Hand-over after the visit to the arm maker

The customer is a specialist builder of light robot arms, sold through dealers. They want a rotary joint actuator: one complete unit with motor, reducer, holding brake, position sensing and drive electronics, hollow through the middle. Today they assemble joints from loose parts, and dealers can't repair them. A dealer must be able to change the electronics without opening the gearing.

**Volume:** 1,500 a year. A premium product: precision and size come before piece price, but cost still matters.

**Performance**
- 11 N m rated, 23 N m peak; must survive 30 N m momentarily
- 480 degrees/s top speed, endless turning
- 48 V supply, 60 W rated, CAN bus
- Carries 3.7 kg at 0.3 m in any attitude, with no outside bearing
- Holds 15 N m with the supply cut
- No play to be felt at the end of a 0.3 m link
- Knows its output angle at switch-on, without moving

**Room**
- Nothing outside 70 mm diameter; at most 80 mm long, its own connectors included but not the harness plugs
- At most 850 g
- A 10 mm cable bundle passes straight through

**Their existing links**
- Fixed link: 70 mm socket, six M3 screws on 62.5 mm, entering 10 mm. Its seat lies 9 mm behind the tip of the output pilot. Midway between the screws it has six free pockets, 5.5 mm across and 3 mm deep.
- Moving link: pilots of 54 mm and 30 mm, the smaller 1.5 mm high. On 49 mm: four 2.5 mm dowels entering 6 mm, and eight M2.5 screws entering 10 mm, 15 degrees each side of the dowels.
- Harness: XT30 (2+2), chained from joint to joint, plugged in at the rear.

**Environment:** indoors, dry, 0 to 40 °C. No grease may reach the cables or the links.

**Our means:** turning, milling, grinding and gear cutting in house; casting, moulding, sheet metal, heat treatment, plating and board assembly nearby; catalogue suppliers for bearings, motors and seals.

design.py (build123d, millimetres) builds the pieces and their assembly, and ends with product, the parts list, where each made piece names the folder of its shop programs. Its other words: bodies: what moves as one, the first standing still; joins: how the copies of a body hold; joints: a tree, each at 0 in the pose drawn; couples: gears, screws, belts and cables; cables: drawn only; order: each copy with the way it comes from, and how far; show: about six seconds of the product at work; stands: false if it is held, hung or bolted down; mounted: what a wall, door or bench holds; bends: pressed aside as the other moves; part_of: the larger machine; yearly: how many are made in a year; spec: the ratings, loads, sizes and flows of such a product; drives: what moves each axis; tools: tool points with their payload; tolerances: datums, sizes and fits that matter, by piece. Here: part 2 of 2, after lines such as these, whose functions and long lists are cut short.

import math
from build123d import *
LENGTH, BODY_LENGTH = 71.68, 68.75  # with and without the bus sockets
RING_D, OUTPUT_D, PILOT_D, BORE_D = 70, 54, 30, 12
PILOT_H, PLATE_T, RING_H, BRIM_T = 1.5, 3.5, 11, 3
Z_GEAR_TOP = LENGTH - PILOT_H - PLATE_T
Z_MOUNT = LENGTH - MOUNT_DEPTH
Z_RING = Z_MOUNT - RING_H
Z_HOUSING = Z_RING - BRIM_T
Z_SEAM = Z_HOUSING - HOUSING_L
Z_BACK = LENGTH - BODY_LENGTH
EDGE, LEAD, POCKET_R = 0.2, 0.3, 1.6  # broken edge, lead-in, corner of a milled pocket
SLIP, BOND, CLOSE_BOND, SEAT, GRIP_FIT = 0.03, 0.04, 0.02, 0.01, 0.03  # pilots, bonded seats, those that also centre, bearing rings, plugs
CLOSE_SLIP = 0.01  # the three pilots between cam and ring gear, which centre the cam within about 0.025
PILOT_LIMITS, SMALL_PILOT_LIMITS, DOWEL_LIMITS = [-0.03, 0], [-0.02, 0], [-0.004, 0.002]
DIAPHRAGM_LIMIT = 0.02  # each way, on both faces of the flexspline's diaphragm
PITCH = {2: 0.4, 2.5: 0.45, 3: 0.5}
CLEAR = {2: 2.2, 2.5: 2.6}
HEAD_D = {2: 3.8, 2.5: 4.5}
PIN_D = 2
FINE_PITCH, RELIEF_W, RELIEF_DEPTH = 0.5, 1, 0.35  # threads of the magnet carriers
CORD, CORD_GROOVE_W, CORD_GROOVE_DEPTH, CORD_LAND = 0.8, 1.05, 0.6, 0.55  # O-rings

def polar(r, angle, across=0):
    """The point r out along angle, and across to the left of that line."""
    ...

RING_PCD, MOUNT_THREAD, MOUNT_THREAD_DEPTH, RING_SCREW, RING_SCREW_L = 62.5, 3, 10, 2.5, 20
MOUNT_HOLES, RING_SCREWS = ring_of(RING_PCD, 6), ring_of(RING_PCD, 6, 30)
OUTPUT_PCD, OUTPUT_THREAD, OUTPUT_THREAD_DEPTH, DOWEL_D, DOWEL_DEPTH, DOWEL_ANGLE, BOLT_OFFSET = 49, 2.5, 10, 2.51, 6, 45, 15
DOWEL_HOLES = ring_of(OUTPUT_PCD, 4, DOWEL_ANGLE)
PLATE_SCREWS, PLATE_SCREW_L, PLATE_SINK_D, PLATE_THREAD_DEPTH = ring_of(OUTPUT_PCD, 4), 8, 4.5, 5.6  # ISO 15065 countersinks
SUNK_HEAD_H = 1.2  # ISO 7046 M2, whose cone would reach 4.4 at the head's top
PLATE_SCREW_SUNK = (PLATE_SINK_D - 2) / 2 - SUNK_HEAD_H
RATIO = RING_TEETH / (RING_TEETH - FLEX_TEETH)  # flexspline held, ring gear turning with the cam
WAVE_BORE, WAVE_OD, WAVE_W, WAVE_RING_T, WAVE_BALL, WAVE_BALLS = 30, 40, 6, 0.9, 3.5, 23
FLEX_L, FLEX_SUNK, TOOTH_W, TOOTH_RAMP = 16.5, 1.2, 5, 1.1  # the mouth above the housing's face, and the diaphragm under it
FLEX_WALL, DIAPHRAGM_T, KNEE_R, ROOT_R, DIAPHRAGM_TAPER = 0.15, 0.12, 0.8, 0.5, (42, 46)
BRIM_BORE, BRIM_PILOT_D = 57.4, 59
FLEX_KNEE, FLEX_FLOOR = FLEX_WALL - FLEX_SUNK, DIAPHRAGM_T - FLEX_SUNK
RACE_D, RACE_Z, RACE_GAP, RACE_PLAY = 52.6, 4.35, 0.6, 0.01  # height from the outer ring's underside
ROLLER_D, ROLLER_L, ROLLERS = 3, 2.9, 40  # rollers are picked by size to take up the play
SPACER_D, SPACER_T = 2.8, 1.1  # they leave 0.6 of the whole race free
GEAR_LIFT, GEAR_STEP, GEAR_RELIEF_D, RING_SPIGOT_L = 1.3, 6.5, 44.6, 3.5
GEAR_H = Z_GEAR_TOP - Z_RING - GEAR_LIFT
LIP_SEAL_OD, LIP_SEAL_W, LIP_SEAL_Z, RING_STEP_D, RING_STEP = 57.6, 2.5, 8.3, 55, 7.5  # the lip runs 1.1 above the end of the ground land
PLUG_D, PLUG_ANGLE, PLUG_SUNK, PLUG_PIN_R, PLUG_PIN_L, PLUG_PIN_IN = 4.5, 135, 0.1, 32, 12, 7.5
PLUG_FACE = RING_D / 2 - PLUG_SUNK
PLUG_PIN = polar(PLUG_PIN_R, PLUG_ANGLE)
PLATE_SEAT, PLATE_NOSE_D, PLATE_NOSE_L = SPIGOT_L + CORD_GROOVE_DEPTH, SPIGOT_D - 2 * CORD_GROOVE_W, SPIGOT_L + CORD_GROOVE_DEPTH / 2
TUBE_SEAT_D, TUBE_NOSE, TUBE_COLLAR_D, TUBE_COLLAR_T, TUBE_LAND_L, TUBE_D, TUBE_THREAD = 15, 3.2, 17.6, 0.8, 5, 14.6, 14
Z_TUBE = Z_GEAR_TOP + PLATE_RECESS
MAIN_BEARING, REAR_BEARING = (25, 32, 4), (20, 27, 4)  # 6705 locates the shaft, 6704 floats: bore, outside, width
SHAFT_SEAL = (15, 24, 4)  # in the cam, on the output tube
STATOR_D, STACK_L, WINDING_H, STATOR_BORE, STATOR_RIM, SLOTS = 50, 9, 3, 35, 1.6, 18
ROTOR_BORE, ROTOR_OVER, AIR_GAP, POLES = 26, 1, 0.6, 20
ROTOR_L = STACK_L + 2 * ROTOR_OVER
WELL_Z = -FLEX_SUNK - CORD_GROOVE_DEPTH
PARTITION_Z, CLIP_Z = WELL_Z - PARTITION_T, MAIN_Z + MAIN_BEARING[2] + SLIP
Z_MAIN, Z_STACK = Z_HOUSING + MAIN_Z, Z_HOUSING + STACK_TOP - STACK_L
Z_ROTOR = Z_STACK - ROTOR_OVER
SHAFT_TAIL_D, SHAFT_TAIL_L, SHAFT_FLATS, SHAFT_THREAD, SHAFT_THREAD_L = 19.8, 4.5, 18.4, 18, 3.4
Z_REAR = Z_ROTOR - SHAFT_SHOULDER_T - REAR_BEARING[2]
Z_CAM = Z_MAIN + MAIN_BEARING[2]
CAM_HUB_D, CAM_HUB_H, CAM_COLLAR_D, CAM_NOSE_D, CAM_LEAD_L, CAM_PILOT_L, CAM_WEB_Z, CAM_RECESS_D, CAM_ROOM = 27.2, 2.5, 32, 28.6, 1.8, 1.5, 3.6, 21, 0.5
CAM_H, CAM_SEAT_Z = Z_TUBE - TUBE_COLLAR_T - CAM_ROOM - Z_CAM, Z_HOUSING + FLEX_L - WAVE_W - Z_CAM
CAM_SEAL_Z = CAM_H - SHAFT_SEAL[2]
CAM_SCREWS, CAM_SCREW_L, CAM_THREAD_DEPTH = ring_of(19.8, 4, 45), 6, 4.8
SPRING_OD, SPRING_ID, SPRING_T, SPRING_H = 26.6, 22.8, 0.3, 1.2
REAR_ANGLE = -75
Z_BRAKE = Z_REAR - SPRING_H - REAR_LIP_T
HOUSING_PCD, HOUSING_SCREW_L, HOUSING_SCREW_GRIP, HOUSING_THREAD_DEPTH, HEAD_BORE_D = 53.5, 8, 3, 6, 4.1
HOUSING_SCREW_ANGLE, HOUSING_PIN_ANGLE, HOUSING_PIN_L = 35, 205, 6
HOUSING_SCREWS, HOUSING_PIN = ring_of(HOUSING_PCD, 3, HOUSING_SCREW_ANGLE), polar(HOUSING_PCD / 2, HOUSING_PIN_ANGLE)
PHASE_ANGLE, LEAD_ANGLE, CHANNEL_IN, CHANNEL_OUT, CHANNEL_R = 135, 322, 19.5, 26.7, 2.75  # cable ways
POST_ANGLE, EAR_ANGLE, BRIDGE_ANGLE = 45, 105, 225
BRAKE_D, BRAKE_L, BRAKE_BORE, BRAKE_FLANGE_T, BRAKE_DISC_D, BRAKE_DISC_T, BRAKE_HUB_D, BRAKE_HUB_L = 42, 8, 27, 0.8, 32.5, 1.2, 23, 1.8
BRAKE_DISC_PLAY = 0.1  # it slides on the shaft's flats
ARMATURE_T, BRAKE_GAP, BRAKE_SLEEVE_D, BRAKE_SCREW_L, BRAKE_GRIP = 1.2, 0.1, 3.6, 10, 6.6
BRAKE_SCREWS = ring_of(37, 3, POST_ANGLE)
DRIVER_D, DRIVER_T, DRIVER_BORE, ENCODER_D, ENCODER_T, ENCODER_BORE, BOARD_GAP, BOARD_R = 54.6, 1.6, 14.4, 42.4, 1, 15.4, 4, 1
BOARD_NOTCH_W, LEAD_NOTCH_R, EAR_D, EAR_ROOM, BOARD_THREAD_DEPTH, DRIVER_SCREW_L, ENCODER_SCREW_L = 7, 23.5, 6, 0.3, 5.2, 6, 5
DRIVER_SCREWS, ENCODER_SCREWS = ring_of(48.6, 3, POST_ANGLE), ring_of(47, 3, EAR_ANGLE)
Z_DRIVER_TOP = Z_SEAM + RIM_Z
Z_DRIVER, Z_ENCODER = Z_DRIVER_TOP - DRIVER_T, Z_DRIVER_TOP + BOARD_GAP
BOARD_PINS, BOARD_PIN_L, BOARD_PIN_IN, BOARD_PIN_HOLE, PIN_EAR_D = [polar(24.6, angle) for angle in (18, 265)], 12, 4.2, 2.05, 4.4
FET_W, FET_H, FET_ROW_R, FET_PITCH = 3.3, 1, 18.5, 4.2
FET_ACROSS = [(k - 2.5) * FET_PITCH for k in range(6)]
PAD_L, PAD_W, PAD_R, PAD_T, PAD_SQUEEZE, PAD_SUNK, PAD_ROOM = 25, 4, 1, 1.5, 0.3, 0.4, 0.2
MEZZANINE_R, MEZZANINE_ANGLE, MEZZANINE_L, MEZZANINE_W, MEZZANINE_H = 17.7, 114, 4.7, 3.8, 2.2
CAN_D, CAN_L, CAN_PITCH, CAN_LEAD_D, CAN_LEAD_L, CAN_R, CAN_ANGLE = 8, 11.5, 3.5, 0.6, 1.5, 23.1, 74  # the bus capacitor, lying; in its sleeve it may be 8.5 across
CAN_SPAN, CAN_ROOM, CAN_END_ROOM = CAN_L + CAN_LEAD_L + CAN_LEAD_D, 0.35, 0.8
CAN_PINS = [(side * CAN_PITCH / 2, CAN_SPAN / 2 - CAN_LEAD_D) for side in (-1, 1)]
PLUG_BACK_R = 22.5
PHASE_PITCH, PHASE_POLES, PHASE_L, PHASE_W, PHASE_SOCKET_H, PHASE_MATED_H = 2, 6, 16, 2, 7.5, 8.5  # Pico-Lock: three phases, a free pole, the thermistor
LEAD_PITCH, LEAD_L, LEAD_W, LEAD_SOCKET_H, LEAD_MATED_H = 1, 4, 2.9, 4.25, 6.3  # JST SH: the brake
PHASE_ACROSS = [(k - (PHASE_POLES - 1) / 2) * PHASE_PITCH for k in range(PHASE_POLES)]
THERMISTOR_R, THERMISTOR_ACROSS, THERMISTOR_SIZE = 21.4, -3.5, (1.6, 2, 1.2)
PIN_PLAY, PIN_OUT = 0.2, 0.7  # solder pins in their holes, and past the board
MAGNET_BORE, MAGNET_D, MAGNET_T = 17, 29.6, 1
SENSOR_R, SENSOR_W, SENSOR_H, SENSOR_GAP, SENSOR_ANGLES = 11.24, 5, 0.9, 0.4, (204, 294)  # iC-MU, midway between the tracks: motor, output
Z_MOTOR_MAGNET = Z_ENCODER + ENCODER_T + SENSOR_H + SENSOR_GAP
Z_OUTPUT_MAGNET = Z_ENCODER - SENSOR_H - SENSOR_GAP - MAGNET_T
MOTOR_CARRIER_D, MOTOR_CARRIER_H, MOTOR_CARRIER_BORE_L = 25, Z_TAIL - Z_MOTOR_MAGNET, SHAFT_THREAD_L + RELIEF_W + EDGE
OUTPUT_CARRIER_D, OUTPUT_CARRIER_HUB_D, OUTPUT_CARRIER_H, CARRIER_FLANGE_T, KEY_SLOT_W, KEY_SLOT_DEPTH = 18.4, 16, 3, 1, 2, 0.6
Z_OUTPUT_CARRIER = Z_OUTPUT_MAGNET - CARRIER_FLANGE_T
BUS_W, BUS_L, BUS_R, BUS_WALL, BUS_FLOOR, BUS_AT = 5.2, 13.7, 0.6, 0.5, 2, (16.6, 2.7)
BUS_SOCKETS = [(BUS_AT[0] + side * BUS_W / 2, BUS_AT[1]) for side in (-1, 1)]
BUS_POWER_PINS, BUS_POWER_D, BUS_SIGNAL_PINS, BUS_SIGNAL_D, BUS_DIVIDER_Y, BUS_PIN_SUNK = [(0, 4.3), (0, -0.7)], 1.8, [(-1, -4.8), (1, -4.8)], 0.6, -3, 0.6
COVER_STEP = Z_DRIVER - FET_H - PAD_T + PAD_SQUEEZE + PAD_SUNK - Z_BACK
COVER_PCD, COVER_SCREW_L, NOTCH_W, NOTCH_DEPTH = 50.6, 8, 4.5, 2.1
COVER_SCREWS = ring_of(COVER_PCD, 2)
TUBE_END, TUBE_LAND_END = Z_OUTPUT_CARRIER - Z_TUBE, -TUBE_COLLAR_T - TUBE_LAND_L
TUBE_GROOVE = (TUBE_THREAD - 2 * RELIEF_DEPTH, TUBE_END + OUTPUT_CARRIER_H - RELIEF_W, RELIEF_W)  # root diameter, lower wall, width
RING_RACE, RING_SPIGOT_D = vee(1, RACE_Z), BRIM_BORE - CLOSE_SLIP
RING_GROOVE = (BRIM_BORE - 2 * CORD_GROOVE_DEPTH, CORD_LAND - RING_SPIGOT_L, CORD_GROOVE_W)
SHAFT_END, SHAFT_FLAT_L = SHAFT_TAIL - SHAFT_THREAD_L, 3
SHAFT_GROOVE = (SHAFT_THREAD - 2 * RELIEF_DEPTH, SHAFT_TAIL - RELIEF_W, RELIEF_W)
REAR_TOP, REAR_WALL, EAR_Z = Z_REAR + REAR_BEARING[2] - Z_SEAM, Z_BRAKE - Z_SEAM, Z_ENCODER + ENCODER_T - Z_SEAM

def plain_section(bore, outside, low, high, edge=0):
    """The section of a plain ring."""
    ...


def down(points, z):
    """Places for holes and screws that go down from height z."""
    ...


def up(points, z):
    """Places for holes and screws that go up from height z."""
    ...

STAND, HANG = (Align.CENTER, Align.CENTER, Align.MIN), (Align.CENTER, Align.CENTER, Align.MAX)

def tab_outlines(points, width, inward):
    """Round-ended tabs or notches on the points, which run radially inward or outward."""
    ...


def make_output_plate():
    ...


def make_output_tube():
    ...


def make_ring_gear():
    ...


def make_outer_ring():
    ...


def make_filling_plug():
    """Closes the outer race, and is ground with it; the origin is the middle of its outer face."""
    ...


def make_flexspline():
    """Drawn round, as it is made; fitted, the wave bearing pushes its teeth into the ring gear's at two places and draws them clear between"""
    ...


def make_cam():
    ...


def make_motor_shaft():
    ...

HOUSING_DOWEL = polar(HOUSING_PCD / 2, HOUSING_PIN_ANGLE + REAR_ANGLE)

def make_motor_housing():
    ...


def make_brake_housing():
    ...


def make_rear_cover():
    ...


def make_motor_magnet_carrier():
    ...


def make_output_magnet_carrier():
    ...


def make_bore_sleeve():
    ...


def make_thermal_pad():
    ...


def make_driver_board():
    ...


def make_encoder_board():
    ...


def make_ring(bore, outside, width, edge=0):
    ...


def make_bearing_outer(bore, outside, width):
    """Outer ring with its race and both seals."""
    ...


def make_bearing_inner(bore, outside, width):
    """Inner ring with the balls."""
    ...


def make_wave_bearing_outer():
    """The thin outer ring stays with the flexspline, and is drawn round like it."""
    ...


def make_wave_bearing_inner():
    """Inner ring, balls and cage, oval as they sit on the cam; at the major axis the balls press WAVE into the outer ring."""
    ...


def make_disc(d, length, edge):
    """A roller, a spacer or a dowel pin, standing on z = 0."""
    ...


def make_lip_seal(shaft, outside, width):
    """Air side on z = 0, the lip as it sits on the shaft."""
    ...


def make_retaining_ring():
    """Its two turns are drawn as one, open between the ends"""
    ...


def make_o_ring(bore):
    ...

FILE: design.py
def make_wave_spring():
    """Three waves at their working height; free, they are 2.2 high."""
    swing = (SPRING_H - SPRING_T) / 2
    edges = [Edge.make_spline([(*polar(d / 2, a), swing + swing * math.cos(math.radians(3 * a))) for a in range(0, 360, 10)], periodic=True) for d in (SPRING_ID, SPRING_OD)]
    with BuildPart() as spring:
        extrude(Face.make_surface_from_curves(*edges), amount=SPRING_T, dir=(0, 0, 1))
    return spring.part


def make_stator():
    with BuildPart() as stack:
        revolve(plain_section(STATOR_BORE, STATOR_D, 0, STACK_L), Axis.Z)
        with PolarLocations(STATOR_BORE / 2, SLOTS):
            Box(2.4, 1.2, STACK_L, align=STAND, mode=Mode.SUBTRACT)  # slot mouths
    return stack.part


def make_windings():
    bore, outside = STATOR_BORE + 2.6, STATOR_D - 2 * STATOR_RIM
    with BuildPart() as windings:
        for low in (-WINDING_H, STACK_L):
            revolve(plain_section(bore, outside, low, low + WINDING_H), Axis.Z)
        ends = windings.edges().filter_by(GeomType.CIRCLE).group_by(Axis.Z)
        chamfer(ends[0] + ends[-1], 1)
        with Locations((0, 0, -WINDING_H), (0, 0, STACK_L + WINDING_H)):
            with PolarLocations((bore + outside) / 4, SLOTS):
                Box(7, 0.8, 1.5 * WINDING_H, mode=Mode.SUBTRACT)  # between the coils
    return windings.part


def make_rotor():
    with BuildPart() as rotor:
        revolve(plain_section(ROTOR_BORE, STATOR_BORE - 2 * AIR_GAP, 0, ROTOR_L, EDGE), Axis.Z)
        with PolarLocations(STATOR_BORE / 2 - AIR_GAP, POLES):
            Box(4.2, 0.5, ROTOR_L, align=STAND, mode=Mode.SUBTRACT)  # between the magnets
    return rotor.part


ARMATURE_Z = -BRAKE_FLANGE_T - BRAKE_DISC_T - ARMATURE_T


def make_brake_body():
    """Flange, sleeves and the yoke with its coil and springs, hanging from z = 0."""
    heads = tab_outlines(BRAKE_SCREWS, HEAD_BORE_D, inward=False)
    with BuildPart() as body:
        revolve(plain_section(BRAKE_HUB_D + 1, BRAKE_D, -BRAKE_FLANGE_T, 0), Axis.Z)
        revolve(plain_section(BRAKE_BORE, BRAKE_D, -BRAKE_L, ARMATURE_Z - BRAKE_GAP, EDGE), Axis.Z)
        with Locations(*BRAKE_SCREWS):
            Cylinder(BRAKE_SLEEVE_D / 2, BRAKE_GRIP, align=HANG)
            Hole(CLEAR[2] / 2)
        with BuildSketch(Plane.XY.offset(-BRAKE_GRIP)):
            add(heads)
        extrude(amount=-BRAKE_L, mode=Mode.SUBTRACT)
    return body.part


def make_brake_armature():
    guides = tab_outlines(BRAKE_SCREWS, BRAKE_SLEEVE_D + 0.1, inward=False)
    with BuildPart() as armature:
        revolve(plain_section(BRAKE_BORE, BRAKE_D - 0.6, 0, ARMATURE_T), Axis.Z)
        extrude(guides, ARMATURE_T, mode=Mode.SUBTRACT)
    return armature.part


def make_brake_disc():
    with BuildPart() as disc:
        Cylinder(BRAKE_DISC_D / 2, BRAKE_DISC_T, align=STAND)
        with Locations((0, 0, BRAKE_DISC_T / 2)):
            Cylinder(BRAKE_HUB_D / 2, BRAKE_HUB_L)
        with BuildSketch():
            Circle((SHAFT_TAIL_D + BRAKE_DISC_PLAY) / 2)
            Rectangle(SHAFT_FLATS + BRAKE_DISC_PLAY, BRAKE_HUB_D, mode=Mode.INTERSECT)
        extrude(amount=BRAKE_HUB_L, both=True, mode=Mode.SUBTRACT)
    return disc.part


def make_block(x, y, z):
    with BuildPart() as block:
        Box(x, y, z, align=STAND)
    return block.part


def make_bus_socket():
    """The shroud; its mouth lies on z = 0."""
    power_l, signal_l = BUS_L / 2 - BUS_DIVIDER_Y - 1.5 * BUS_WALL, BUS_L / 2 + BUS_DIVIDER_Y - 1.5 * BUS_WALL
    with BuildPart() as shroud:
        with BuildSketch():
            RectangleRounded(BUS_W, BUS_L, BUS_R)
        extrude(amount=Z_DRIVER)
        with BuildSketch() as mouths:
            with Locations((0, BUS_DIVIDER_Y + BUS_WALL / 2)):
                Rectangle(BUS_W - 2 * BUS_WALL, power_l, align=(Align.CENTER, Align.MIN))
            chamfer(mouths.vertices().group_by(Axis.Y)[0], 1)  # the key against reversing
            with Locations((0, BUS_DIVIDER_Y - BUS_WALL / 2)):
                Rectangle(BUS_W - 2 * BUS_WALL, signal_l, align=(Align.CENTER, Align.MAX))
            with Locations(*[(side * (BUS_W / 2 - BUS_WALL), (BUS_POWER_PINS[0][1] + BUS_POWER_PINS[1][1]) / 2) for side in (-1, 1)]):
                Circle(0.5, mode=Mode.SUBTRACT)  # guide ribs
        extrude(amount=Z_DRIVER - BUS_FLOOR, mode=Mode.SUBTRACT)
        with Locations(*BUS_POWER_PINS):
            Hole(BUS_POWER_D / 2)
        with Locations(*BUS_SIGNAL_PINS):
            Hole(BUS_SIGNAL_D / 2)
    return shroud.part


def make_bus_contacts():
    with BuildPart() as contacts:
        for pins, d, sunk in ((BUS_POWER_PINS, BUS_POWER_D, BUS_PIN_SUNK), (BUS_SIGNAL_PINS, BUS_SIGNAL_D, 4 * BUS_PIN_SUNK)):
            with Locations(*down(pins, sunk)):
                Cylinder(d / 2, Z_DRIVER_TOP + PIN_OUT - sunk, align=STAND)
        fillet(contacts.edges().filter_by(GeomType.CIRCLE).group_by(Axis.Z)[0], BUS_POWER_D / 3)
    return contacts.part


def make_capacitor():
    """It lies along y on z = 0, with its leads bent down through the board."""
    end, bend = CAN_L - CAN_SPAN / 2, CAN_LEAD_L / 2
    with BuildPart() as can:
        with Locations(Plane((0, end, CAN_D / 2), z_dir=(0, 1, 0))):
            Cylinder(CAN_D / 2, CAN_L, align=HANG)
        fillet(can.edges().filter_by(GeomType.CIRCLE), 0.6)
        for x, y in CAN_PINS:
            with BuildLine() as wire:
                FilletPolyline((x, end, CAN_D / 2), (x, y, CAN_D / 2), (x, y, -DRIVER_T - PIN_OUT), radius=bend)
            with BuildSketch(Plane((x, end, CAN_D / 2), z_dir=(0, 1, 0))):
                Circle(CAN_LEAD_D / 2)
            sweep(path=wire.line)
    return can.part


def plug_nose(width, length):
    """A plug's nose, with one corner cut as its key."""
    with BuildSketch() as nose:
        Rectangle(width - 0.8, length - 1.4)
        chamfer(nose.vertices().group_by(Axis.X)[-1].sort_by(Axis.Y)[-1], width / 5)
    return nose.sketch


def make_socket(width, length, height):
    """A board socket with its mouth upward, standing on z = 0."""
    nose = plug_nose(width, length)
    with BuildPart() as socket:
        with BuildSketch():
            RectangleRounded(width, length, EDGE)
        extrude(amount=height)
        with BuildSketch(Plane.XY.offset(height / 3)):
            add(nose)
        extrude(amount=height, mode=Mode.SUBTRACT)
    return socket.part


def make_plug(width, length, height, mated):
    """The plug for that socket, in the socket's coordinates; it holds by friction."""
    nose = plug_nose(width + GRIP_FIT, length + GRIP_FIT)
    with BuildPart() as plug:
        with BuildSketch(Plane.XY.offset(height)):
            RectangleRounded(width - 0.2, length - 0.2, EDGE)
        extrude(amount=mated - height)
        with BuildSketch(Plane.XY.offset(height / 3)):
            add(nose)
        extrude(amount=height * 2 / 3)
    return plug.part


def make_cap_screw(d, length):
    with BuildPart() as screw:
        Cylinder(HEAD_D[d] / 2, d, align=STAND)
        chamfer(screw.edges().group_by(Axis.Z)[-1], 0.08 * d)
        Cylinder(d / 2, length, align=HANG)
        chamfer(screw.edges().group_by(Axis.Z)[0], 0.12 * d)
        with BuildSketch(Plane.XY.offset(d)):
            RegularPolygon((d - 0.5) / 2, 6, major_radius=False)
        extrude(amount=-0.55 * d, mode=Mode.SUBTRACT)
    return screw.part


def make_plate_screw():
    """M2 countersunk, cross recess; the head's top lies on z = 0."""
    cone = (HEAD_D[2] - 2) / 2
    with BuildPart() as screw:
        Cylinder(HEAD_D[2] / 2, SUNK_HEAD_H - cone, align=HANG)
        with Locations((0, 0, -SUNK_HEAD_H)):
            Cone(1, HEAD_D[2] / 2, cone, align=STAND)
        Cylinder(1, PLATE_SCREW_L, align=HANG)
        chamfer(screw.edges().group_by(Axis.Z)[0], EDGE)
        for plane in (Plane.XZ, Plane.YZ):
            with BuildSketch(plane):
                Polygon((-1.2, 0), (-0.3, -1.2), (0.3, -1.2), (1.2, 0), align=None)
            extrude(amount=0.25, both=True, mode=Mode.SUBTRACT)
    return screw.part


# ---------------------------------------------------------------- assembly
REAR = Rot(0, 0, REAR_ANGLE)
ROLLER_ANGLES = [PLUG_ANGLE + 360 * k / ROLLERS for k in range(ROLLERS)]
SPACER_TILT = 180 / ROLLERS  # each lies square to the shortest way between two crossed rollers
SPACER_ANGLES = [a + 180 / ROLLERS for a in ROLLER_ANGLES]
PLATE_CORD_BORE, HOUSING_CORD_BORE, BRIM_CORD_BORE = 43.5, 57.5, 56


def level(z):
    return Pos(0, 0, z)


def radial(r, angle, z, across=0):
    """A place in the rear end, facing outward."""
    return REAR * Location((*polar(r, angle, across), z), (0, 0, angle))


def side_entry(angle, width, mated):
    """The place of a socket and its plug on the driver's rear face."""
    return radial(PLUG_BACK_R - mated, angle, Z_DRIVER - width / 2) * Rot(0, 90, 0)


def in_race(angle):
    return Rot(0, 0, angle) * Pos(RACE_D / 2, 0, Z_RING + RACE_Z)


if __name__ == "__main__":
    roller, spacer = make_disc(ROLLER_D, ROLLER_L, EDGE), make_disc(SPACER_D, SPACER_T, 0.1)
    plate_screw, ring_screw = make_plate_screw(), make_cap_screw(RING_SCREW, RING_SCREW_L)
    m2 = {length: make_cap_screw(2, length) for length in {CAM_SCREW_L, HOUSING_SCREW_L, BRAKE_SCREW_L, ENCODER_SCREW_L, DRIVER_SCREW_L, COVER_SCREW_L}}
    bus_socket, bus_contacts = make_bus_socket(), make_bus_contacts()
    phase_place, lead_place = side_entry(PHASE_ANGLE, PHASE_W, PHASE_MATED_H), side_entry(LEAD_ANGLE, LEAD_W, LEAD_MATED_H)
    mosfet, sensor = make_block(FET_W, FET_W, FET_H), make_block(SENSOR_W, SENSOR_W, SENSOR_H)
    mezzanine, magnet = radial(MEZZANINE_R, MEZZANINE_ANGLE, Z_DRIVER_TOP), make_ring(MAGNET_BORE, MAGNET_D, MAGNET_T, 0.1)
    board_pin = make_disc(PIN_D, BOARD_PIN_L, EDGE)

    assembly = Compound(children=[
        level(Z_HOUSING) * make_motor_housing(),  # Motor housing-1
        level(Z_RING) * make_outer_ring(),  # Outer ring-1
        level(Z_HOUSING) * make_flexspline(),  # Flexspline-1
        REAR * level(Z_SEAM) * make_brake_housing(),  # Brake housing-1
        REAR * level(Z_BACK) * make_rear_cover(),  # Rear cover-1
        REAR * level(Z_BACK) * make_bore_sleeve(),  # Bore sleeve-1
        *[place * ring_screw for place in down(RING_SCREWS, Z_MOUNT)],  # Ring screw
        *[REAR * place * m2[HOUSING_SCREW_L] for place in up(HOUSING_SCREWS, Z_SEAM - HOUSING_SCREW_GRIP)],  # Housing screw
        *[REAR * place * m2[COVER_SCREW_L] for place in up(COVER_SCREWS, Z_BACK + NOTCH_DEPTH)],  # Cover screw
        Pos(*HOUSING_DOWEL, Z_SEAM - HOUSING_PIN_L / 2) * make_disc(PIN_D, HOUSING_PIN_L, EDGE),  # Housing pin-1
        level(Z_HOUSING + WELL_Z + CORD_GROOVE_DEPTH / 2) * make_o_ring(BRIM_PILOT_D - 2 * CORD),  # Housing O-ring-1
        level(Z_RING + RING_GROOVE[1] + CORD_GROOVE_W / 2) * make_o_ring(RING_GROOVE[0]),  # Brim O-ring-1

        *[in_race(a) * Rot(0, 45 * (-1) ** k, 0) * level(-ROLLER_L / 2) * roller for k, a in enumerate(ROLLER_ANGLES)],  # Roller
        *[in_race(a) * Rot(90 + SPACER_TILT * (-1) ** k, 0, 0) * level(-SPACER_T / 2) * spacer for k, a in enumerate(SPACER_ANGLES)],  # Roller spacer
        Rot(0, 0, PLUG_ANGLE) * Pos(PLUG_FACE, 0, Z_RING + RACE_Z) * make_filling_plug(),  # Filling plug-1
        Pos(*PLUG_PIN, Z_RING + PLUG_PIN_IN - PLUG_PIN_L) * make_disc(PIN_D, PLUG_PIN_L, EDGE),  # Plug pin-1
        level(Z_RING + LIP_SEAL_Z + LIP_SEAL_W) * Rot(180, 0, 0) * make_lip_seal(OUTPUT_D, LIP_SEAL_OD, LIP_SEAL_W),  # Output seal-1

        level(Z_RING + GEAR_LIFT) * make_ring_gear(),  # Ring gear-1
        level(Z_GEAR_TOP) * make_output_plate(),  # Output plate-1
        level(Z_TUBE) * make_output_tube(),  # Output tube-1
        level(Z_GEAR_TOP - PLATE_SEAT + CORD_GROOVE_DEPTH / 2) * make_o_ring(PLATE_CORD_BORE),  # Plate O-ring-1
        *[place * plate_screw for place in down(PLATE_SCREWS, Z_GEAR_TOP + PLATE_T - PLATE_SCREW_SUNK)],  # Plate screw

        level(Z_MAIN) * make_motor_shaft(),  # Motor shaft-1
        level(Z_CAM) * make_cam(),  # Cam-1
        level(Z_CAM + CAM_SEAT_Z) * make_wave_bearing_inner(),  # Wave bearing inner ring-1
        level(Z_CAM + CAM_SEAT_Z) * make_wave_bearing_outer(),  # Wave bearing outer ring-1
        *[place * m2[CAM_SCREW_L] for place in down(CAM_SCREWS, Z_CAM + CAM_WEB_Z)],  # Cam screw
        level(Z_CAM + CAM_SEAL_Z) * make_lip_seal(*SHAFT_SEAL),  # Shaft seal-1
        level(Z_MAIN) * make_bearing_outer(*MAIN_BEARING),  # Main bearing outer ring-1
        level(Z_MAIN) * make_bearing_inner(*MAIN_BEARING),  # Main bearing inner ring-1
        level(Z_HOUSING + CLIP_Z) * make_retaining_ring(),  # Retaining ring-1
        level(Z_REAR) * make_bearing_outer(*REAR_BEARING),  # Rear bearing outer ring-1
        level(Z_REAR) * make_bearing_inner(*REAR_BEARING),  # Rear bearing inner ring-1
        level(Z_REAR - SPRING_H) * make_wave_spring(),  # Wave spring-1

        radial(0, PHASE_ANGLE + 180 / SLOTS, Z_STACK) * make_stator(),  # Stator-1
        radial(0, PHASE_ANGLE + 180 / SLOTS, Z_STACK) * make_windings(),  # Windings-1
        level(Z_ROTOR) * make_rotor(),  # Rotor-1
        radial(THERMISTOR_R, PHASE_ANGLE, Z_STACK - WINDING_H - THERMISTOR_SIZE[2], THERMISTOR_ACROSS) * make_block(*THERMISTOR_SIZE),  # Thermistor-1

        REAR * level(Z_BRAKE) * make_brake_body(),  # Brake body-1
        REAR * level(Z_BRAKE + ARMATURE_Z) * make_brake_armature(),  # Brake armature-1
        level(Z_BRAKE - BRAKE_FLANGE_T - BRAKE_DISC_T) * make_brake_disc(),  # Brake disc-1
        *[REAR * place * m2[BRAKE_SCREW_L] for place in up(BRAKE_SCREWS, Z_BRAKE - BRAKE_GRIP)],  # Brake screw

        level(Z_MOTOR_MAGNET) * make_motor_magnet_carrier(),  # Motor magnet carrier-1
        level(Z_MOTOR_MAGNET) * magnet,  # Motor encoder magnet-1
        level(Z_OUTPUT_CARRIER) * make_output_magnet_carrier(),  # Output magnet carrier-1
        level(Z_OUTPUT_MAGNET + MAGNET_T) * Rot(180, 0, 0) * magnet,  # Output encoder magnet-1
        *[REAR * place * board_pin for place in up(BOARD_PINS, Z_SEAM + EAR_Z + BOARD_PIN_IN)],  # Board pin
        REAR * level(Z_ENCODER) * make_encoder_board(),  # Encoder board-1
        *[radial(SENSOR_R, angle, z) * sensor for angle, z in zip(SENSOR_ANGLES, (Z_ENCODER + ENCODER_T, Z_ENCODER - SENSOR_H))],  # Angle sensor
        *[REAR * place * m2[ENCODER_SCREW_L] for place in up(ENCODER_SCREWS, Z_ENCODER)],  # Encoder board screw
        mezzanine * make_plug(MEZZANINE_W, MEZZANINE_L, MEZZANINE_H, BOARD_GAP),  # Mezzanine header-1

        REAR * level(Z_DRIVER) * make_driver_board(),  # Driver board-1
        mezzanine * make_socket(MEZZANINE_W, MEZZANINE_L, MEZZANINE_H),  # Mezzanine socket-1
        *[REAR * place * m2[DRIVER_SCREW_L] for place in up(DRIVER_SCREWS, Z_DRIVER)],  # Driver board screw
        *[radial(FET_ROW_R, BRIDGE_ANGLE, Z_DRIVER - FET_H, across) * mosfet for across in FET_ACROSS],  # MOSFET
        radial(FET_ROW_R, BRIDGE_ANGLE, Z_BACK + COVER_STEP - PAD_SUNK) * make_thermal_pad(),  # Thermal pad-1
        *[REAR * place * bus_socket for place in down(BUS_SOCKETS, 0)],  # Bus socket
        *[REAR * place * bus_contacts for place in down(BUS_SOCKETS, 0)],  # Bus contacts
        radial(CAN_R, CAN_ANGLE, Z_DRIVER_TOP) * make_capacitor(),  # Bus capacitor-1
        phase_place * make_socket(PHASE_W, PHASE_L, PHASE_SOCKET_H),  # Phase socket-1
        phase_place * make_plug(PHASE_W, PHASE_L, PHASE_SOCKET_H, PHASE_MATED_H),  # Phase plug-1
        lead_place * make_socket(LEAD_W, LEAD_L, LEAD_SOCKET_H),  # Lead socket-1
        lead_place * make_plug(LEAD_W, LEAD_L, LEAD_SOCKET_H, LEAD_MATED_H),  # Lead plug-1
    ])


# ---------------------------------------------------------------- product
TOP, BOTTOM = [0, 0, 1], [0, 0, -1]
ALUMINIUM, STEEL, BEARING_STEEL = "aluminium 6061-T6", "alloy steel 42CrMo4", "bearing steel 100Cr6"
MOTOR = "frameless torque motor 50 x 9, bore 26, 48 V, 0.33 N m, 0.75 N m peak"
BRAKE = "thin spring-applied brake 42 x 8, 0.4 N m, 12 V 4.6 W"
WAVE_BEARING = "flexible ball bearing 30 x 40 x 6, for a lift of 0.4"
MAGNET = "nonius encoder disc 29.6 x 17 x 1, 32 and 31 pole pairs"
BUS = "XT30 (2+2) upright board socket, 15 A"


def copies(name, count):
    return [f"{name}-{k + 1}" for k in range(count)]


def made(folder, material, finish, **more):
    return {"folder": folder, "material": material, "finish": finish, **more}


def bought(name, material, finish, grams, **more):
    return {"bought": name, "material": material, "finish": finish, "grams": grams, **more}


def cap_screw(d, length, finish="blackened steel"):
    return {"bought": f"ISO4762 M{d}x{length}", "finish": finish}


def bearing(piece, number, size, grams):
    name = f"deep groove ball bearing {number}-2RS, {size[0]} x {size[1]} x {size[2]}"
    return {f"{piece} {ring} ring": bought(name, "bearing steel", "bright steel", grams / 2) for ring in ("outer", "inner")}


def fine_thread(male, d, low, high):
    return [{"male": male, "d": d, "pitch": FINE_PITCH, "from": [0, 0, low], "to": [0, 0, high]}]


def diameter(d, z, size, at=(0, 0), **more):
    return {"at": [*at, z], "d": d, "size": size, **more}


def put(names, way, travel):
    return {"put": names if isinstance(names, list) else [names], "from": way, "travel": travel}


def both_rings(piece):
    return [f"{piece} outer ring-1", f"{piece} inner ring-1"]


def filling_steps():
    """Rollers and spacers go in through the filling hole and round the race, the farthest first."""
    angles = zip(copies("Roller", ROLLERS) + copies("Roller spacer", ROLLERS), ROLLER_ANGLES + SPACER_ANGLES)
    turns = sorted(((name, (PLUG_ANGLE - a + 180) % 360 - 180) for name, a in angles), key=lambda item: -abs(item[1]))
    return [{**put(name, [*polar(1, PLUG_ANGLE), 0], 14), **({"turn": {"at": [0, 0, 0], "axis": TOP, "angle": turn}} if turn else {})} for name, turn in turns]


def lead(d, colour, angle, way):
    """A lead in a cable way, through points (out, across, height, heading as (out, across, up))."""
    turned = lambda out, across, z: [*polar(out, angle + REAR_ANGLE, across), z]
    return {"d": d, "finish": f"{colour} plastic", "through": [["frame", turned(*place), turned(*heading)] for *place, heading in way]}


def into_plug(across, width, r):
    """The end of a lead: down through the driver's notch, and round a bend of radius r into the back of its plug."""
    return [(PLUG_BACK_R + r, across, Z_DRIVER - width / 2 + r, BOTTOM), (PLUG_BACK_R, across, Z_DRIVER - width / 2, (-1, 0, 0))]


Z_WINDING_END, Z_BRAKE_LEADS, BEND_R, THIN_BEND_R = Z_STACK - WINDING_H, Z_BRAKE - 4.5, 3.1, 2
PHASE_LEADS = [lead(1, colour, PHASE_ANGLE, [(THERMISTOR_R, across, Z_WINDING_END, BOTTOM), *into_plug(across, PHASE_W, BEND_R)])  # AWG 24, PTFE
               for colour, across in zip(("red", "yellow", "black"), PHASE_ACROSS[::-1])]
THERMISTOR_LEADS = [lead(0.8, "white", PHASE_ANGLE, [(THERMISTOR_R, THERMISTOR_ACROSS + side, Z_WINDING_END - THERMISTOR_SIZE[2], BOTTOM), *into_plug(across, PHASE_W, BEND_R)])
                    for side, across in zip((-0.5, 0.5), PHASE_ACROSS)]

BRAKE_LEADS = [lead(0.6, "blue", LEAD_ANGLE, [(BRAKE_D / 2, across, Z_BRAKE_LEADS, (1, 0, 0)), (BRAKE_D / 2 + THIN_BEND_R, across, Z_BRAKE_LEADS - THIN_BEND_R, BOTTOM),
                                              *into_plug(across, LEAD_W, THIN_BEND_R)])
               for across in (-LEAD_PITCH / 2, LEAD_PITCH / 2)]

product = {
    "name": "Hollow-shaft rotary joint actuator 70, ratio 50, with brake",
    "yearly": 1500,
    "part_of": "robot arm",
    "stands": False,
    "mounted": ["Outer ring-1"],
    "pieces": {
        "Output plate": made("output_plate", "aluminium 7075-T6", "anodised aluminium"),
        "Output tube": made("output_tube", STEEL, "blackened steel", threads=fine_thread(True, TUBE_THREAD, TUBE_END, TUBE_GROOVE[1])),
        "Ring gear": made("ring_gear", STEEL, "blackened steel"),
        "Outer ring": made("outer_ring", BEARING_STEEL, "blackened steel"),
        "Filling plug": made("filling_plug", BEARING_STEEL, "blackened steel"),
        "Flexspline": made("flexspline", STEEL, "bright steel"),
        "Cam": made("cam", STEEL, "bright steel"),
        "Motor shaft": made("motor_shaft", STEEL, "bright steel", threads=fine_thread(True, SHAFT_THREAD, SHAFT_END, SHAFT_GROOVE[1])),
        "Motor housing": made("motor_housing", ALUMINIUM, "anodised aluminium"),
        "Brake housing": made("brake_housing", ALUMINIUM, "anodised aluminium"),
        "Rear cover": made("rear_cover", ALUMINIUM, "anodised aluminium"),
        "Bore sleeve": made("bore_sleeve", "PA6", "black plastic"),
        "Motor magnet carrier": made("motor_magnet_carrier", ALUMINIUM, "aluminium", threads=fine_thread(False, SHAFT_THREAD, MOTOR_CARRIER_H - SHAFT_THREAD_L, MOTOR_CARRIER_H)),
        "Output magnet carrier": made("output_magnet_carrier", ALUMINIUM, "aluminium", threads=fine_thread(False, TUBE_THREAD, 0, OUTPUT_CARRIER_H)),
        "Thermal pad": made("thermal_pad", "silicone", "grey rubber"),  # ceramic-filled gap pad, 3 W/(m K)
        "Driver board": made("driver_board", "FR4", "blue"),
        "Encoder board": made("encoder_board", "FR4", "green"),

        "Roller": bought("cylindrical bearing roller 3 x 2.9", "bearing steel", "bright steel", 0.16),
        "Roller spacer": bought("spacer 2.8 x 1.1 for 3 mm crossed rollers", "PA6", "white plastic", 0.008),
        "Wave bearing inner ring": bought(WAVE_BEARING, "bearing steel", "bright steel", 9),
        "Wave bearing outer ring": bought(WAVE_BEARING, "bearing steel", "bright steel", 4.7, flexible=True),
        **bearing("Main bearing", 6705, MAIN_BEARING, 7),
        **bearing("Rear bearing", 6704, REAR_BEARING, 6),
        "Retaining ring": bought("internal spiral retaining ring, light series, for a 32 bore, 33 x 29.7 x 0.64", "spring steel", "bright steel", 0.8, flexible=True),
        "Wave spring": bought("wave spring washer for bearing 6704, 26.6 x 22.8 x 0.3, 24 N", "spring steel", "bright steel", 0.35, flexible=True),
        "Output seal": bought("rotary lip seal 54 x 57.6 x 2.5, NBR on a steel ring", "rubber", "black rubber", 1.5),  # moulded to order, as in crossed roller bearings
        "Shaft seal": bought("springless rotary shaft seal 15 x 24 x 4, FKM", "rubber", "brown rubber", 2),  # its lip lies in the gear's grease, and drags 0.01 N m
        "Plate O-ring": {"bought": f"ORING {PLATE_CORD_BORE}x{CORD}"},
        "Housing O-ring": {"bought": f"ORING {HOUSING_CORD_BORE}x{CORD}"},
        "Brim O-ring": {"bought": f"ORING {BRIM_CORD_BORE}x{CORD}"},
        "Stator": bought(MOTOR, "laminated silicon steel", "steel", 58),  # with the copper in its slots
        "Windings": bought(MOTOR, "copper, potted", "copper", 27),
        "Rotor": bought(MOTOR, "steel ring with neodymium magnets", "nickel", 30),
        "Thermistor": bought("NTC thermistor 10 k with leads", "ceramic", "black plastic", 0.01),
        "Brake body": bought(BRAKE, "steel, with coil and springs", "zinc steel", 30),
        "Brake armature": bought(BRAKE, "steel", "grey steel", 7),
        "Brake disc": bought(BRAKE, "friction lining on a steel hub", "black", 3),
        "Motor encoder magnet": bought(MAGNET, "bonded ferrite on a steel disc", "dark grey", 2.6),
        "Output encoder magnet": bought(MAGNET, "bonded ferrite on a steel disc", "dark grey", 2.6),
        "Angle sensor": bought("iC-MU off-axis absolute nonius encoder chip, DFN 5 x 5, 5 V", "epoxy", "black plastic", 0.07),
        "Bus capacitor": bought("low-impedance electrolytic capacitor 47 uF 100 V, 8 x 11.5", "aluminium", "black plastic", 1),
        "MOSFET": bought("CSD19537Q3 MOSFET 100 V 12 mOhm, SON 3.3 x 3.3", "epoxy", "black plastic", 0.04),
        "Bus socket": bought(BUS, "PA6", "black plastic", 0.4),
        "Bus contacts": bought(BUS, "brass", "gold", 0.45),
        "Phase socket": bought("Molex Pico-Lock 2.0 6-pole side-entry socket, 5 A", "PA6 with brass contacts", "black plastic", 0.3),
        "Phase plug": bought("Molex Pico-Lock 2.0 6-pole plug, 5 A", "PA6 with brass contacts", "black plastic", 0.2),
        "Lead socket": bought("JST SH 2-pole side-entry socket, 1 A", "PA6", "white plastic", 0.05),
        "Lead plug": bought("JST SH 2-pole plug, 1 A", "PA6", "white plastic", 0.04),
        "Mezzanine socket": bought("DF12 10-pole board-to-board socket, 4 mm stack", "PA6", "beige plastic", 0.06),
        "Mezzanine header": bought("DF12 10-pole board-to-board header, 4 mm stack", "PA6", "beige plastic", 0.07),
        "Plate screw": bought("countersunk screw ISO 7046 M2x8, cross recess", "steel", "blackened steel", 0.22,
                              threads=[{"male": True, "d": 2, "pitch": PITCH[2], "from": [0, 0, -SUNK_HEAD_H], "to": [0, 0, -PLATE_SCREW_L]}]),
        "Ring screw": cap_screw(RING_SCREW, RING_SCREW_L, "bright steel"),  # 12.9, tightened to 1.1 N m: their clamp carries the brim's torque
        "Cam screw": cap_screw(2, CAM_SCREW_L),
        "Housing screw": cap_screw(2, HOUSING_SCREW_L),
        "Brake screw": cap_screw(2, BRAKE_SCREW_L),
        "Encoder board screw": cap_screw(2, ENCODER_SCREW_L),
        "Driver board screw": cap_screw(2, DRIVER_SCREW_L),
        "Cover screw": cap_screw(2, COVER_SCREW_L),
        "Plug pin": {"bought": f"ISO2338 {PIN_D}x{PLUG_PIN_L}"},
        "Housing pin": {"bought": f"ISO2338 {PIN_D}x{HOUSING_PIN_L}"},
        "Board pin": {"bought": f"ISO2338 {PIN_D}x{BOARD_PIN_L}"},
    },
    "bodies": {
        "frame": ["Motor housing-1"],
        "output": ["Ring gear-1", "Output plate-1", "Output tube-1", "Plate O-ring-1", *copies("Plate screw", len(PLATE_SCREWS)),
                   "Output magnet carrier-1", "Output encoder magnet-1"],
        "rotor": ["Motor shaft-1", "Rotor-1", "Cam-1", "Wave bearing inner ring-1", *copies("Cam screw", len(CAM_SCREWS)), "Shaft seal-1",
                  "Main bearing inner ring-1", "Rear bearing inner ring-1", "Brake disc-1", "Motor magnet carrier-1", "Motor encoder magnet-1"],
    },
    "joins": [
        ["Stator-1", "Motor housing-1", "glue"], ["Rotor-1", "Motor shaft-1", "glue"], ["Thermistor-1", "Windings-1", "glue"],
        ["Motor encoder magnet-1", "Motor magnet carrier-1", "glue"], ["Output encoder magnet-1", "Output magnet carrier-1", "glue"],
        ["Wave bearing inner ring-1", "Cam-1", "glue"],  # retaining compound
        ["Output tube-1", "Output plate-1", "glue"],  # retaining compound, joined and cured at 80 C, so that the aluminium grips the bond at every working temperature
        # thread locker; all screws take it too, and the filling plug takes sealant, which isn't listed
        ["Motor magnet carrier-1", "Motor shaft-1", "glue"], ["Output magnet carrier-1", "Output tube-1", "glue"],
        ["Wave bearing outer ring-1", "Flexspline-1", "press"],  # a hand's push fit; the oval grips it and the balls guide it
        ["Main bearing inner ring-1", "Motor shaft-1", "press"], ["Rear bearing inner ring-1", "Motor shaft-1", "press"],
        ["Shaft seal-1", "Cam-1", "press"], ["Output seal-1", "Outer ring-1", "press"],  # their rubber is 0.2 oversize, and is drawn as it sits
        ["Plug pin-1", "Outer ring-1", "press"], ["Housing pin-1", "Motor housing-1", "press"],  # both are shut in between blind holes
        *[[pin, "Brake housing-1", "press"] for pin in copies("Board pin", len(BOARD_PINS))],
        ["Bore sleeve-1", "Rear cover-1", "press"],  # a hand's push fit; its collar is shut in between the cover's floor and the driver
        *[[part, "Encoder board-1", "solder"] for part in (*copies("Angle sensor", 2), "Mezzanine header-1")],
        *[[part, "Driver board-1", "solder"] for part in (*copies("MOSFET", 6), *copies("Bus contacts", 2), "Bus capacitor-1", "Lead socket-1", "Phase socket-1", "Mezzanine socket-1")],
        *[[pins, shroud, "press"] for pins, shroud in zip(copies("Bus contacts", 2), copies("Bus socket", 2))],  # one connector as sold, its pins pressed into its shroud
        # the plugs hold by their contacts' friction and their catches, and pull off by hand
        ["Phase plug-1", "Phase socket-1", "press"], ["Lead plug-1", "Lead socket-1", "press"],
    ],
    "joints": [
        {"name": "output", "type": "hinge", "on": "frame", "moves": "output", "at": [0, 0, Z_RING + RACE_Z], "axis": TOP},
        {"name": "rotor", "type": "hinge", "on": "frame", "moves": "rotor", "at": [0, 0, Z_MAIN + MAIN_BEARING[2] / 2], "axis": TOP},
    ],
    # The wave bearing drives the ring gear through the flexspline that it bends; the two named don't touch
    "couples": [{"follows": "rotor", "drive": "output", "ratio": RATIO, "between": ["Wave bearing inner ring-1", "Ring gear-1"]}],
    "bends": [["Wave bearing outer ring-1", "Wave bearing inner ring-1"]],
    # At 75%, and less the shaft seal's drag, the motor gives 12.2 N m rated and 28 peak, and the brake holds 20.
    "drives": [{"joint": "output", "by": ["Stator-1", "Rotor-1"], "rated": 11, "peak": 23, "speed": 480, "brake": True}],
    "tools": [{"on": "Output plate-1", "at": [0, 0, LENGTH], "payload_kg": 3.7}],  # the rated torque as a mass on a level link of 0.3 m; the link isn't drawn
    # Rails: 48 V (10 to 60), 1.4 A rated and 4 A peak, from either bus socket, fused in the robot; all that lies on it is rated 100 V, behind a 60 V surge diode.
    # On the driver: 12 V, 0.55 A, stepped down from that, for brake and gate driver; 5 V, 0.25 A, from 12 V, for the encoders; 3.3 V, 0.12 A, from 5 V, for the logic.
    # Motor: 2.4 A rms rated and 4.8 A rms peak a phase, from the six MOSFETs through the phase plug and three leads. Thermistor: an analogue input, through the same plug.
    # Brake: 12 V, 0.4 A, through a 0.75 A fuse, a switch and the lead plug. It is open only while the bridge is enabled and the controller asks for it.
    # Stop: cutting the supply closes the brake. If the braking motor then drives the rail over 64 V, a comparator shuts the bridge off and closes the brake.
    # Both encoders: 5 V and SPI through the mezzanine connector. CAN passes from one bus socket to the other. No lead crosses the joint; the bore is for the user's cables.
    "cables": [*PHASE_LEADS, *BRAKE_LEADS, *THERMISTOR_LEADS],
    # The two plugs hang on their leads, outside the rim, until the driver is screwed down.
    "order": [
        {"put": ["Motor housing-1"]},
        put(both_rings("Main bearing"), TOP, 12),
        put("Retaining ring-1", TOP, 6),
        put(["Stator-1", "Windings-1"], BOTTOM, 32),
        put("Thermistor-1", BOTTOM, 14),
        put("Housing pin-1", BOTTOM, 8),
        {"group": "shaft", "steps": [{"put": ["Motor shaft-1"]}, put("Rotor-1", BOTTOM, 30), put(both_rings("Rear bearing"), BOTTOM, 16)]},
        put("@shaft", BOTTOM, 45),
        {"group": "brake housing", "steps": [{"put": ["Brake housing-1"]}, put("Wave spring-1", TOP, 10), put(copies("Board pin", len(BOARD_PINS)), BOTTOM, 12)]},
        put("@brake housing", BOTTOM, 20),
        put(copies("Housing screw", len(HOUSING_SCREWS)), BOTTOM, 20),
        put("Housing O-ring-1", TOP, 12),
        put("Flexspline-1", TOP, 12),
        {"group": "wave generator", "steps": [{"put": ["Cam-1"]}, put(both_rings("Wave bearing"), TOP, 12)]},
        put("@wave generator", TOP, 12),
        put(copies("Cam screw", len(CAM_SCREWS)), TOP, 16),
        put("Shaft seal-1", TOP, 8),
        {"group": "output bearing", "steps": [{"put": ["Outer ring-1"]}, put("Ring gear-1", TOP, 14), *filling_steps(), put("Filling plug-1", [*polar(1, PLUG_ANGLE), 0], 12),
                                              put("Plug pin-1", BOTTOM, 12), put("Output seal-1", TOP, 10), put("Brim O-ring-1", BOTTOM, 8)]},
        put("@output bearing", TOP, 24),
        put(copies("Ring screw", len(RING_SCREWS)), TOP, 26),
        put("Plate O-ring-1", TOP, 6),
        {"group": "plate", "steps": [{"put": ["Output plate-1"]}, put("Output tube-1", BOTTOM, 10)]},
        put("@plate", TOP, 60),
        put(copies("Plate screw", len(PLATE_SCREWS)), TOP, 12),
        put(["Brake body-1", "Brake armature-1", "Brake disc-1"], BOTTOM, 20),
        put(copies("Brake screw", len(BRAKE_SCREWS)), BOTTOM, 24),
        {"group": "motor encoder", "steps": [{"put": ["Motor magnet carrier-1"]}, put("Motor encoder magnet-1", BOTTOM, 4)]},
        put("@motor encoder", BOTTOM, 16),
        {"group": "encoder board", "steps": [{"put": ["Encoder board-1"]}, put("Angle sensor-1", TOP, 4), put(["Angle sensor-2", "Mezzanine header-1"], BOTTOM, 4)]},
        put("@encoder board", BOTTOM, 12),
        put(copies("Encoder board screw", len(ENCODER_SCREWS)), BOTTOM, 12),
        {"group": "output encoder", "steps": [{"put": ["Output magnet carrier-1"]}, put("Output encoder magnet-1", TOP, 4)]},
        put("@output encoder", BOTTOM, 10),
        {"group": "driver", "steps": [{"put": ["Driver board-1"]}, put([*copies("MOSFET", 6), "Phase socket-1", "Lead socket-1"], BOTTOM, 4),
                                      put(["Mezzanine socket-1", "Bus capacitor-1"], TOP, 6),
                                      *[put([f"Bus socket-{k}", f"Bus contacts-{k}"], BOTTOM, 14) for k in (1, 2)]]},
        put("@driver", BOTTOM, 14),
        put(copies("Driver board screw", len(DRIVER_SCREWS)), BOTTOM, 12),
        put("Phase plug-1", [*polar(1, PHASE_ANGLE + REAR_ANGLE), 0], 14),
        put("Lead plug-1", [*polar(1, LEAD_ANGLE + REAR_ANGLE), 0], 12),
        {"group": "cover", "steps": [{"put": ["Rear cover-1"]}, put("Bore sleeve-1", TOP, 12), put("Thermal pad-1", TOP, 10)]},
        put("@cover", BOTTOM, 14),
        put(copies("Cover screw", len(COVER_SCREWS)), BOTTOM, 18),
    ],
    "show": [{"move": {"output": 90}, "seconds": 1}, {"move": {"output": -90}, "seconds": 1.5}, {"move": {"output": 360}, "seconds": 2.5}, {"move": {"output": 270}, "seconds": 1}],
    # The dowel holes are reamed through plate and ring gear as a numbered pair; two setting pins stand in them while the plate's screws are tightened.
    # The three pilots that centre the cam are held closely about their drawn sizes, and so are the flexspline's wall and diaphragm.
    "tolerances": {
        "Motor housing": {"features": [diameter(BRIM_PILOT_D, WELL_Z / 2, "JS6")]},
        "Flexspline": {"features": [diameter(BRIM_PILOT_D - CLOSE_SLIP, -FLEX_SUNK / 2, "js6"), diameter(BRIM_BORE, BRIM_T / 2, "JS6", position=0.02),
                                    diameter(WAVE_OD + 2 * FLEX_WALL, FLEX_L / 2, "js7"),
                                    *[{"at": [(DIAPHRAGM_TAPER[1] + BRIM_BORE) / 4, 0, z], "place": DIAPHRAGM_LIMIT} for z in (FLEX_FLOOR, -FLEX_SUNK)]]},
        "Outer ring": {"features": [diameter(RING_D, RING_H / 2, PILOT_LIMITS), diameter(RING_SPIGOT_D, -RING_SPIGOT_L / 4, "js5")]},
        "Cam": {"features": [diameter(MAIN_BEARING[0] + SEAT + CLOSE_SLIP, CAM_PILOT_L / 2, "JS6")]},
        "Ring gear": {"features": [diameter(OUTPUT_D, (GEAR_STEP + GEAR_H) / 2, PILOT_LIMITS)]},
        "Output plate": {"features": [diameter(OUTPUT_D, PLATE_T / 2, PILOT_LIMITS), diameter(PILOT_D, PLATE_T + PILOT_H / 2, SMALL_PILOT_LIMITS),
                                      *[diameter(DOWEL_D, PLATE_T / 2, DOWEL_LIMITS, at) for at in DOWEL_HOLES]]},
        "together": [["Output plate", "Ring gear"]],
    },
    "spec": {"size": [RING_D, RING_D, LENGTH], "grams": 760, "volts": 48, "watts": 60,
             "mates": [["Outer ring-1", "PCD 62.5"], ["Outer ring-1", "M3"], ["Ring gear-1", "PCD 49"], ["Ring gear-1", "M2.5"]],
             "loads": [{"joint": "output", "newton_metres": 30}]},  # the momentary limit
}
